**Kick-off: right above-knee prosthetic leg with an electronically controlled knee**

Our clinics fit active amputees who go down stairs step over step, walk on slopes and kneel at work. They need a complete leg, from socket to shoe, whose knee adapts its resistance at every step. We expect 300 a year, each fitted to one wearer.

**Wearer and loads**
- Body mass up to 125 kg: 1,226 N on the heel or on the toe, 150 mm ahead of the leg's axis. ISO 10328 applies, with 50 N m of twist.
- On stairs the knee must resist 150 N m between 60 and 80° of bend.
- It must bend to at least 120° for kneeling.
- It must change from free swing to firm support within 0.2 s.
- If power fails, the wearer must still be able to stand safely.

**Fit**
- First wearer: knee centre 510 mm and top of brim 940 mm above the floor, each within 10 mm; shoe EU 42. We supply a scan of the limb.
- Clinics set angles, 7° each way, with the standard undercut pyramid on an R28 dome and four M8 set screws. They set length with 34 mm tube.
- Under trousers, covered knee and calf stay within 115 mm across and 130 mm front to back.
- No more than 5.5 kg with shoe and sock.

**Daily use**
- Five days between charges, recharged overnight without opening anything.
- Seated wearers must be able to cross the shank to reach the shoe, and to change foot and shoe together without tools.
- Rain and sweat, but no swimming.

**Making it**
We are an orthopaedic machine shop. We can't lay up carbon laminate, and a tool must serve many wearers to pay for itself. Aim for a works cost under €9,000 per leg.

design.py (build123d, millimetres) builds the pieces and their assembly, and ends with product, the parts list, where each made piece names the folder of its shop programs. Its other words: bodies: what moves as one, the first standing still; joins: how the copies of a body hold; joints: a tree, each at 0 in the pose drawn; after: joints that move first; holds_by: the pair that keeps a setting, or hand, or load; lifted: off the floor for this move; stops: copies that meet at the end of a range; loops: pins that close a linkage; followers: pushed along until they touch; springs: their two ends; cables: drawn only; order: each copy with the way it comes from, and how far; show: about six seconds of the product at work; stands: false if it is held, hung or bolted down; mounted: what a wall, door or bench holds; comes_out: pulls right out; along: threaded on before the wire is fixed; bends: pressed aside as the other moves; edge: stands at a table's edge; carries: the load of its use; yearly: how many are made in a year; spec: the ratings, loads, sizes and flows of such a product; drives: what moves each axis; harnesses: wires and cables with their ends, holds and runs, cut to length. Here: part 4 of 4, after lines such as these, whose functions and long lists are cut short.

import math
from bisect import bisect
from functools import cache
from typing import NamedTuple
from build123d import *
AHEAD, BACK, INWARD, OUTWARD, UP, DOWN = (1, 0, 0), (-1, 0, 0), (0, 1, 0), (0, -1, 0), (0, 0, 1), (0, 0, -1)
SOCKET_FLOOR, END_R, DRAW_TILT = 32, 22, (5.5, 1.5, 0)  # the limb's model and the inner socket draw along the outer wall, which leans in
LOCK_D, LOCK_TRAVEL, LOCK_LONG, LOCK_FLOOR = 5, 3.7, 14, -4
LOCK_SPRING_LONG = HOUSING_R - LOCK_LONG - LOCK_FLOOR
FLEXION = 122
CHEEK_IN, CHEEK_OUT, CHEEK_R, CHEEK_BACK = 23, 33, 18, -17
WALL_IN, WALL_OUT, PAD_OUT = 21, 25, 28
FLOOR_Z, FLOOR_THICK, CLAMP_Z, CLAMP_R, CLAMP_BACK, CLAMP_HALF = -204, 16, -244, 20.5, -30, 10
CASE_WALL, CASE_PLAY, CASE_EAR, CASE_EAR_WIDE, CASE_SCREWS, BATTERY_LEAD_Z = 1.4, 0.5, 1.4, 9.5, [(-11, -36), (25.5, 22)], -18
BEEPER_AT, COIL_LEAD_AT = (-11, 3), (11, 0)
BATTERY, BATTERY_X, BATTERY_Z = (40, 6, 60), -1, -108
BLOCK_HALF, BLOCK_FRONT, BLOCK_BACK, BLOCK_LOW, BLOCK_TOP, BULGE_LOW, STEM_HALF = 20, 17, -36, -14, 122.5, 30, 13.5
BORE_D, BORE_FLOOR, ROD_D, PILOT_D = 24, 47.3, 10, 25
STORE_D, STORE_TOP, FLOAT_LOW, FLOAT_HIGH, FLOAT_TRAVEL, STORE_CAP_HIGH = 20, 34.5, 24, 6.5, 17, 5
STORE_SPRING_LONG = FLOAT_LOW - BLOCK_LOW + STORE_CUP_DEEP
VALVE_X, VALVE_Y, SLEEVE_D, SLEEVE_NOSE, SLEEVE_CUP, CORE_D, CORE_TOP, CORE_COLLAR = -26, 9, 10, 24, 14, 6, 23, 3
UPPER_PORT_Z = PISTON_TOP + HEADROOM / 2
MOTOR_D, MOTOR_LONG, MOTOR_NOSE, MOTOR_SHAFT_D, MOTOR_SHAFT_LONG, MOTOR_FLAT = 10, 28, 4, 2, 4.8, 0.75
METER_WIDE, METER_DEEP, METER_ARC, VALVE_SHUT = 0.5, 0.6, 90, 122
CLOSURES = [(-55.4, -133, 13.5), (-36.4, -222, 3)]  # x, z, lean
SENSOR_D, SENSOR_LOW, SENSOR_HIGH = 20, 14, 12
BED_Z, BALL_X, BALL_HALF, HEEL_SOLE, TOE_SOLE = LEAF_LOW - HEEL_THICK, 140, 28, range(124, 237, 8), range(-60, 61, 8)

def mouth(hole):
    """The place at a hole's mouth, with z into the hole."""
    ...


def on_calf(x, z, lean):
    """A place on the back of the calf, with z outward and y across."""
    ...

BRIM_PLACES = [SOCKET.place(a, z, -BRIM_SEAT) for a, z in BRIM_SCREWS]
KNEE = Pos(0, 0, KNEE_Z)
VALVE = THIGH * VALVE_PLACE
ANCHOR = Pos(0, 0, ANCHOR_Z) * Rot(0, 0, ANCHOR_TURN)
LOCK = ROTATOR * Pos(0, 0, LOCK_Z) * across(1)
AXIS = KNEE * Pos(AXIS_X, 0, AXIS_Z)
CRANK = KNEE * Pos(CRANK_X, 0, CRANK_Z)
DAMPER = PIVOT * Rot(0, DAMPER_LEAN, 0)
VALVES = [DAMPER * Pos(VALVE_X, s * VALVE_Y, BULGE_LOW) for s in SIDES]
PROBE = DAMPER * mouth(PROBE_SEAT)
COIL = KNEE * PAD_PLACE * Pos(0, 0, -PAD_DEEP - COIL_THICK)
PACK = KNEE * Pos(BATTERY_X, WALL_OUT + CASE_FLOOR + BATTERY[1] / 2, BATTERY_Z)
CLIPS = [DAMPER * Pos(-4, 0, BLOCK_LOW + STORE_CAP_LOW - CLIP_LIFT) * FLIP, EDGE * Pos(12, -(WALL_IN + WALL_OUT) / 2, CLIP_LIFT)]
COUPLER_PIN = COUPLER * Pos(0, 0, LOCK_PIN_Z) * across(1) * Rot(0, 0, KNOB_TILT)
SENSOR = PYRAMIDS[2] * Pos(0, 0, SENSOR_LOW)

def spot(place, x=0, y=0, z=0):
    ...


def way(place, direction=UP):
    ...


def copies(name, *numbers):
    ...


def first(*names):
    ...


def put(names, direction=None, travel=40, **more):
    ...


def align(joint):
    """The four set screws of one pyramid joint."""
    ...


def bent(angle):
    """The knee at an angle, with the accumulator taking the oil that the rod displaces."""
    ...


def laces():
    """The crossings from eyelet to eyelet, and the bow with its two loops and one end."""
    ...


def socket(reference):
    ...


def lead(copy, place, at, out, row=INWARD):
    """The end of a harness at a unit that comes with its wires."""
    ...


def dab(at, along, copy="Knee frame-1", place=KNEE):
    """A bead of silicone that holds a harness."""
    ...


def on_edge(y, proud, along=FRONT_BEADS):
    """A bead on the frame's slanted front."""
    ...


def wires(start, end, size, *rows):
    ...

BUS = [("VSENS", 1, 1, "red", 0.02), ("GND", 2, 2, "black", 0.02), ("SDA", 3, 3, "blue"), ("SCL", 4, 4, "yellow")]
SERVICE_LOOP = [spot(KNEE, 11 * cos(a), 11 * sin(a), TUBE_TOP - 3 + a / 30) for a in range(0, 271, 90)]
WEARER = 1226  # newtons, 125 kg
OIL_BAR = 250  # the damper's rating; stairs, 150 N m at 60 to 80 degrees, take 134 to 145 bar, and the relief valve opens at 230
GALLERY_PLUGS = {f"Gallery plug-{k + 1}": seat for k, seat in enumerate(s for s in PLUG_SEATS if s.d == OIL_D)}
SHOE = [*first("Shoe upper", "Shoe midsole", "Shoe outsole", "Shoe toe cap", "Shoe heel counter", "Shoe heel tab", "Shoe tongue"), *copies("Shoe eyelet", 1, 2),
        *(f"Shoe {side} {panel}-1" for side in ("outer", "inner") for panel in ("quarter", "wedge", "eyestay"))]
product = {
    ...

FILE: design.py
    "loops": [{"between": ["rod", "knee top"], "at": spot(CRANK), "axis": INWARD}],
    "followers": [{"joint": "lock", "between": ["Lock plunger-1", "Button pin-1", "Rotator housing-1"], "toward": -1}],
    "stops": [{"joint": "knee", "at": 0, "between": ["Knee head-1", "Extension stop-1"]}, {"joint": "knee", "at": FLEXION, "between": ["Knee head-1", "Flexion bumper-1"]},
              {"joint": "button", "at": 0, "between": ["Button pin-1", "Rotator cover-1"]}, {"joint": "button", "at": LOCK_TRAVEL, "between": ["Button pin-1", "Rotator housing-1"]},
              {"joint": "accumulator", "at": FLOAT_LOW + FLOAT_HIGH - STORE_TOP, "between": ["Accumulator piston-1", "Damper block-1"]},
              {"joint": "accumulator", "at": FLOAT_TRAVEL, "between": ["Accumulator piston-1", "Accumulator cap-1"]},
              {"joint": "foot coupler", "at": 0, "between": ["Coupler base-1", "Coupler top-1"]}],
    "bends": [["Calf cover-1", "Socket frame-1"], ["Calf cover-1", "Inner socket-1"]],  # in kneeling, at full bend, the socket presses the protector's back in
    "springs": [{"copy": "Lock spring-1", "from": ["thigh", spot(LOCK, z=LOCK_FLOOR)], "to": ["plunger", spot(LOCK, z=LOCK_FLOOR + LOCK_SPRING_LONG)]},
                {"copy": "Accumulator spring-1", "from": ["damper", spot(DAMPER, z=FLOAT_LOW - STORE_SPRING_LONG)], "to": ["accumulator", spot(DAMPER, z=FLOAT_LOW)]}],
    # The main board closes each valve's position loop. The ratings are estimated from a 0.75 W motor and its 64:1 gearhead
    "drives": [{"joint": f"{name} valve", "by": [f"Valve motor-{n}", f"Valve motor shaft-{n}"], "rated": 0.035, "peak": 0.05, "speed": 900} for n,
               name in ((1, "flexion"), (2, "extension"))],
    # Electrics. One lithium-ion cell, 3.7 V 1500 mAh, with its own protection and thermistor, feeds the main board through a 1 A fuse (harness Battery).
    # VBAT, 0.7 A at the peak, drives both valve motors through a DRV8837 bridge each (harness Damper), and the beeper.
    # +3V3, 30 mA at the peak from an MCP1700, feeds controller, radio and inertial sensor. VSENS, switched from it softly and limited to 120 mA, feeds the valves' potentiometers
    # and the oil thermistor (Damper), the knee angle board (Angle) and the tube's load sensor (Tube), which have a bus of their own. The inertial sensor wakes VSENS while the leg moves:
    # 24 mA for 6 hours, 0.3 mA for 18 and 40 mAh for the motors make 190 mAh a day, or 8 mA, an estimate.
    # The rear coil gives 5 V, 0.25 A to the MCP73831 charger (Coil), which the controller holds off while the cell is too hot or too cold.
    # There is no stop button: on a watchdog reset or below 3.45 V the valves are set to safe stance, and the bridges sleep.
    # If cell, fuse or plug fail, a 0.47 F supercapacitor holds VBAT up: its 0.6 J or more sound the beeper and set the valves, which takes 0.1 J.
    "harnesses": [
        {"name": "Battery", "after": "Main board-1", "ends": {"board": socket("J1"), "pack": lead("Battery-1", PACK, (BATTERY[0] / 2, 0, BATTERY_LEAD_Z), AHEAD, UP)},
         "holds": {"front": on_edge(14.8, 1.1)},
         "runs": [["pack", 38, spot(KNEE, 26, 22, -127), "front", 19, "board"]],
         "wires": wires("pack", "board", 28, ("CELL", 1, 1, "red", 0.7), ("CELL_T", 2, 2, "white"), ("GND", 3, 3, "black", 0.7))},
        {"name": "Coil", "after": "Main board-1", "ends": {"board": socket("J4"), "coil": lead("Charging coil-1", COIL, COIL_LEAD_AT, DOWN, AHEAD)},
         "holds": {"rear": dab((-16, -WALL_OUT - 0.9, -148), AHEAD), "front": dab((21, -WALL_OUT - 0.9, -122), (1, 0, 1.2))},
         "runs": [{"via": ["coil", 50, spot(KNEE, -35, -14, -160), spot(KNEE, -29, -25.5, -153), "rear", 52, spot(KNEE, 8, -26, -146), "front", 48, spot(KNEE, 33, -21, -110),
                           "board"], "cover": "twisted"}],
         "wires": wires("coil", "board", 30, ("CHARGE", 1, 1, "red", 0.25), ("GND", 2, 2, "black", 0.25))},
        {"name": "Angle", "after": "Main board-1", "ends": {"board": socket("J5"), "sensor": {"board": "Angle board-1", "ref": "J1", "out": AHEAD, "after": "Angle board-1"}},
         "holds": {"cheek": dab((23, CHEEK_OUT + 1.1, 0), AHEAD, place=AXIS)},
         "runs": [["sensor", 14.5, "cheek", 70, spot(KNEE, 37, 29, -2), spot(KNEE, 38, 12, 8), "board"]],
         "wires": wires("board", "sensor", 30, *BUS)},
        # The tube adapter is changed to set the leg's length: its lead has a plug, and a loop that lets it come 30 mm clear of the clamp
        {"name": "Tube", "after": "Main board-1", "ends": {"board": socket("J2"), "sensor": {"on": "Load sensor-1", "by": "M5 4", "at": spot(SENSOR, z=SENSOR_HIGH), "out": UP, "row": INWARD}},
         "holds": {"floor": dab((15, -7, FLOOR_Z + 1.1), (1, -0.3, 0)), "edge": on_edge(-23, 1.1, 10), "front": on_edge(-8.4, 1.1)},
         "runs": [["sensor", 88, *SERVICE_LOOP, "floor", 62, spot(KNEE, 22, -15, -190), "edge", 52, "front", 19, "board"]],
         "wires": wires("board", "sensor", 30, *BUS)},
        {"name": "Damper", "after": "Main board-1",
         "ends": {"board": socket("J3"), "oil": lead("Oil thermistor-1", PROBE, (), DOWN),
                  **{name: lead(f"Valve motor-{n + 1}", VALVES[n], (0, 0, -SLEEVE_CUP - MOTOR_LONG), DOWN) for n, name in enumerate(("flexion", "extension"))}},
         "holds": {"stem": dab((-STEM_HALF - 0.9, 4, -8), DOWN, "Damper block-1", DAMPER), "front": on_edge(3.5, 2.6),
                   **{name: {"by": f"Cable clip-{n + 1}", "at": spot(CLIPS[n]), "along": way(CLIPS[n], AHEAD)} for n, name in enumerate(("cap", "edge"))}},
         "runs": [["flexion", 30, "cap"], ["extension", 30, "cap"], ["oil", 39, "stem", 25, "cap"], ["cap", 75, spot(KNEE, 23, 9, -186), "edge", 52, "front", 19, "board"]],
         "wires": [*wires("board", "flexion", 32, ("FLEX_A", 1, 1, "orange", 0.3), ("FLEX_B", 2, 2, "brown", 0.3), ("FLEX_POS", 3, 3, "white"), ("VSENS", 4, 4, "red", 0.001),
                          ("GND", 5, 5, "black")),
                   *wires("board", "extension", 32, ("EXT_A", 10, 1, "orange", 0.3), ("EXT_B", 9, 2, "brown", 0.3), ("EXT_POS", 8, 3, "white"), ("VSENS", 7, 4, "red", 0.001),
                          ("GND", 6, 5, "black")),
                   *wires("board", "oil", 32, ("OIL_T", 11, 1, "green"), ("GND", 12, 2, "black"))]},
    ],
    "cables": laces(),
    # "opened": foot shell, sock and shoe are stretched over the foot, and the calf cover is spread at its slit and wrapped round the frame
    # O-rings are stretched or folded into their grooves, and the damper is filled with oil under vacuum before its fill screw goes in
    "order": [
        {"group": "cover", "steps": [put("Rotator cover-1"), put("Button pin-1", path=[[0, -30, 0], [0, 0, 30]]), put("Button-1", INWARD)]},
        {"group": "rotor", "steps": [put("Rotator rotor-1"), put("Bearing ring-2", UP), put("Rotator seal-1", UP)]},
        {"group": "rotator", "steps": [put("Rotator housing-1"), put("Bearing ring-1", UP), put("@rotor", UP), put("Lock spring-1", INWARD), put("Lock plunger-1", INWARD),
                                       put("Rotator cap-1", UP), put("@cover", DOWN)]},
        *({"group": f"valve {n}", "steps": [put([f"Valve motor-{n}", f"Valve motor shaft-{n}"]), put(f"Valve washer-{n}", way(DAMPER)), put(f"Valve coupler-{n}", way(DAMPER)),
                                            put(f"Coupler set screw-{n}", way(DAMPER, AHEAD))]} for n in (1, 2)),
        *({"group": f"core {n}", "steps": [put(f"Valve core-{n}"), put(f"Stem seal-{n}", way(DAMPER))]} for n in (1, 2)),
        *({"group": f"sleeve {n}", "steps": [put(f"Valve sleeve-{n}"), put(f"Sleeve seal-{n}", way(DAMPER))]} for n in (1, 2)),
        {"group": "gland", "steps": [put("Gland-1"), *(put(c, way(DAMPER, DOWN)) for c in first("Gland back-up ring", "Gland seal", "Rod seal", "Rod guide")), put("Rod wiper-1", way(DAMPER))]},
        {"group": "piston", "steps": [put("Piston-1"), put("Piston seal-1", way(DAMPER, DOWN)), put("Piston band-1", way(DAMPER)), put("Piston rod-1", way(DAMPER)),
                                      put("@gland", way(DAMPER), 80), put("Rod eye-1", way(DAMPER)), put("Eye bush-1", INWARD)]},
        {"group": "float", "steps": [put("Accumulator piston-1"), put("Accumulator seal-1", way(DAMPER))]},
        {"group": "damper", "steps": [
            put("Damper block-1"), put(first("Check valve", "Relief valve"), way(DAMPER), 90), put("Check valve-2", way(DAMPER, BACK)),
            put("Refill plug-1", way(DAMPER, BACK)), *(put(plug, way(DAMPER * mouth(seat), DOWN), 65) for plug, seat in GALLERY_PLUGS.items()),
            put(copies("Pivot bush", 1), INWARD), put(copies("Pivot bush", 2), OUTWARD),
            *(put(f"@{part} {n}", way(DAMPER, DOWN), 90) for part in ("sleeve", "core", "valve") for n in (1, 2)),
            put("@piston", way(DAMPER), 50),
            *(put(name, way(DAMPER, DOWN), 65) for name in ("@float", "Accumulator spring-1", "Accumulator cap-1")), put("Oil thermistor-1", way(DAMPER, DOWN), 70),
            *(put(c, way(DAMPER, BACK)) for c in first("Fill seal", "Fill screw", "Damper shield", "Shield screw")), put("Cable clip-1", way(DAMPER, DOWN))]},
        {"group": "sensor cap", "steps": [put("Side cap-1"), put("Angle board-1", OUTWARD)]},
        {"group": "tube", "steps": [put("Tube receiver-1"), put("Load sensor-1", UP), put("Shin tube-1", UP)]},
        {"group": "socket", "steps": [
            put("Socket frame-1"), put("Socket anchor-1", DOWN), put("Anchor plate-1", UP, 360), put(copies("Anchor screw", *range(1, 7)), UP, 360),
            put("Inner socket-1", way(Rot(*DRAW_TILT).inverse()), 360), put("Ischial pad-1", (0, 0.6, 0.8)),
            *(step for k, p in enumerate(BRIM_PLACES) for step in (put(f"Brim nut-{k + 1}", path=[[20 * v for v in way(p, DOWN)], [0, 0, 150]]), put(f"Brim screw-{k + 1}", way(p)))),
            put("Suction valve housing-1", path=[[30 * v for v in way(VALVE, DOWN)], [0, 0, 320]]), put("Housing seal-1", way(VALVE)), put("Suction valve nut-1", way(VALVE)),
            put("Plug seal-1", way(VALVE)), put("Suction valve plug-1", way(VALVE)), put("Air valve-1", way(VALVE)), put("Socket receiver-1", DOWN),
            put("Pinch screw-1", way(ANCHOR, OUTWARD), 60)]},
        *({"group": seat.lower(), "steps": [put(f"{seat}-1"), put(f"Pyramid stud-{n}", UP), put(f"Stud pin-{n}", INWARD, 50)]} for n, seat in ((1, "Knee head"), (2, "Foot adapter"))),
        {"group": "foot", "steps": [
            put(first("Toe leaf", "Heel leaf")), put(copies("Sole bolt", 1, 2), DOWN), put(copies("Sole nut", 1, 2), UP), put("@foot adapter", AHEAD), put(copies("Shank bolt", 1, 2), BACK),
            put("Heel cushion-1", BACK, 80), put(first("Heel sole", "Toe sole"), DOWN),
            put("Foot shell-1", in_place="opened"), put("Sock-1", in_place="opened"), put(SHOE, in_place="opened")]},
        {"group": "coupler pin", "steps": [put("Coupler pin-1"), put("Wing knob-1", INWARD), put("Knob pin-1", way(COUPLER_PIN, INWARD))]},
        {"group": "coupler", "steps": [put("Coupler base-1"), put(first("Coupler magnet", "Coupler dowel"), UP), put("Ankle receiver-1", DOWN),
                                       put(copies("Flange screw", 1, 2, 3, 4), DOWN),
                                       put("Coupler ring-1", UP), put("@foot", DOWN), *align(3)]},
        put("Knee frame-1"), put("Knee bush-1", INWARD), put("Knee bush-2", OUTWARD), put(copies("Flexion bumper", 1, 2), BACK, 70), put("Extension stop-1", UP),
        put("@knee head", UP, 50), put(copies("Thrust washer", 1, 2), UP, 50), put("Knee shaft-1", INWARD, 75), put("Shaft screw-1", path=[[0, 0, -25], [-50, 0, 0]]),
        put("Magnet cup-1", INWARD), put("Angle magnet-1", INWARD),
        put("@damper", (-0.96, 0, 0.28), 80), put("Stub shaft-1", INWARD), put("Stub shaft-2", OUTWARD), put("Rod pin-1", INWARD, 65), put(copies("Pin screw", 1, 2), UP),
        put("@sensor cap", INWARD), put(copies("Side cap screw", 1, 2), INWARD), put("Bearing cap-1", OUTWARD), put(copies("Side cap screw", 3, 4), OUTWARD),
        put("@tube", DOWN, 50), put("Clamp screw-1", INWARD), put("Battery floor-1", INWARD), put("Battery-1", INWARD),
        put("Cable clip-2", AHEAD), put("Coil holder-1", BACK), put("Holder screw-1", INWARD), put("Holder screw-2", OUTWARD), put("Charging coil-1", way(COIL)),
        put("Board tray-1", AHEAD), put("Main board-1", AHEAD), put("Board lid-1", AHEAD), put(copies("Board screw", 1, 2, 3, 4), AHEAD), put("Vent membrane-1", AHEAD),
        put("Battery case-1", INWARD), put(copies("Case screw", 1, 2), INWARD),
        put("Calf cover-1", in_place="opened"), put(copies("Cover screw", 1, 2), AHEAD), *(put(f"Closure-{k + 1}", way(on_calf(*c))) for k, c in enumerate(CLOSURES)),
        put("Charging pad-1", way(COIL)),
        put("Coupler top-1", DOWN), *align(2), put("@coupler", DOWN), put("@coupler pin", INWARD),
        put("@rotator", UP), *align(1), put("@socket", UP), *align(0), put("Knee cap-1", AHEAD, 90),
    ],
    "show": [
        {"move": {"flexion valve": 92, **bent(15)}, "seconds": 0.5}, {"move": {**bent(0), "flexion valve": 0}, "seconds": 0.5},  # stance
        {"move": bent(58), "seconds": 0.6}, {"move": {**bent(0), "extension valve": 25}, "seconds": 0.6},  # swing
        {"move": {**bent(120), "flexion valve": 80, "extension valve": 0}, "seconds": 1.1}, {"move": {**bent(90), "button": LOCK_TRAVEL}, "seconds": 0.5},  # kneeling, sitting
        {"move": {"rotator": -80}, "seconds": 0.9}, {"move": {"rotator": 0}, "seconds": 0.9},  # the shin is crossed to change the shoe
        {"move": {"button": 0, **bent(0), "flexion valve": 0}, "seconds": 0.9},
    ],
    "stands": False,
    "mounted": ["Inner socket-1"],  # held by suction on the wearer's limb
    "carries": [{"on": ["Heel leaf-1", "Toe leaf-1"], "newtons": WEARER, "way": UP}],  # standing on this leg alone
    # The mass is an estimate: 4.0 kg for the leg, summed from its kind of components, and 0.35 kg for shoe and sock
    "spec": {"size": [None, None, 940], "grams": 4350, "volts": 3.7, "watts": 0.03, "run_hours": 120,
             "loads": [{"on": "Toe leaf-1", "newtons": WEARER, "way": UP, "at": [150, 0, BED_Z]},
                       {"on": "Heel leaf-1", "newtons": WEARER, "way": UP, "at": [-44, 0, BED_Z]},
                       {"in": "Damper block-1", "bar": OIL_BAR}],
             "flows": [{"of": "oil", "bar": OIL_BAR, "in": spot(DAMPER, x, 0, z), "out": spot(DAMPER, 5, 0, STORE_TOP - 1), "open": {valve: 0}, "shut": {valve: VALVE_SHUT}, "bore": 2}
                       for valve, x, z in (("flexion valve", 0, BORE_FLOOR + 15), ("extension valve", BORE_D / 2 - 1, UPPER_PORT_Z))]},
}
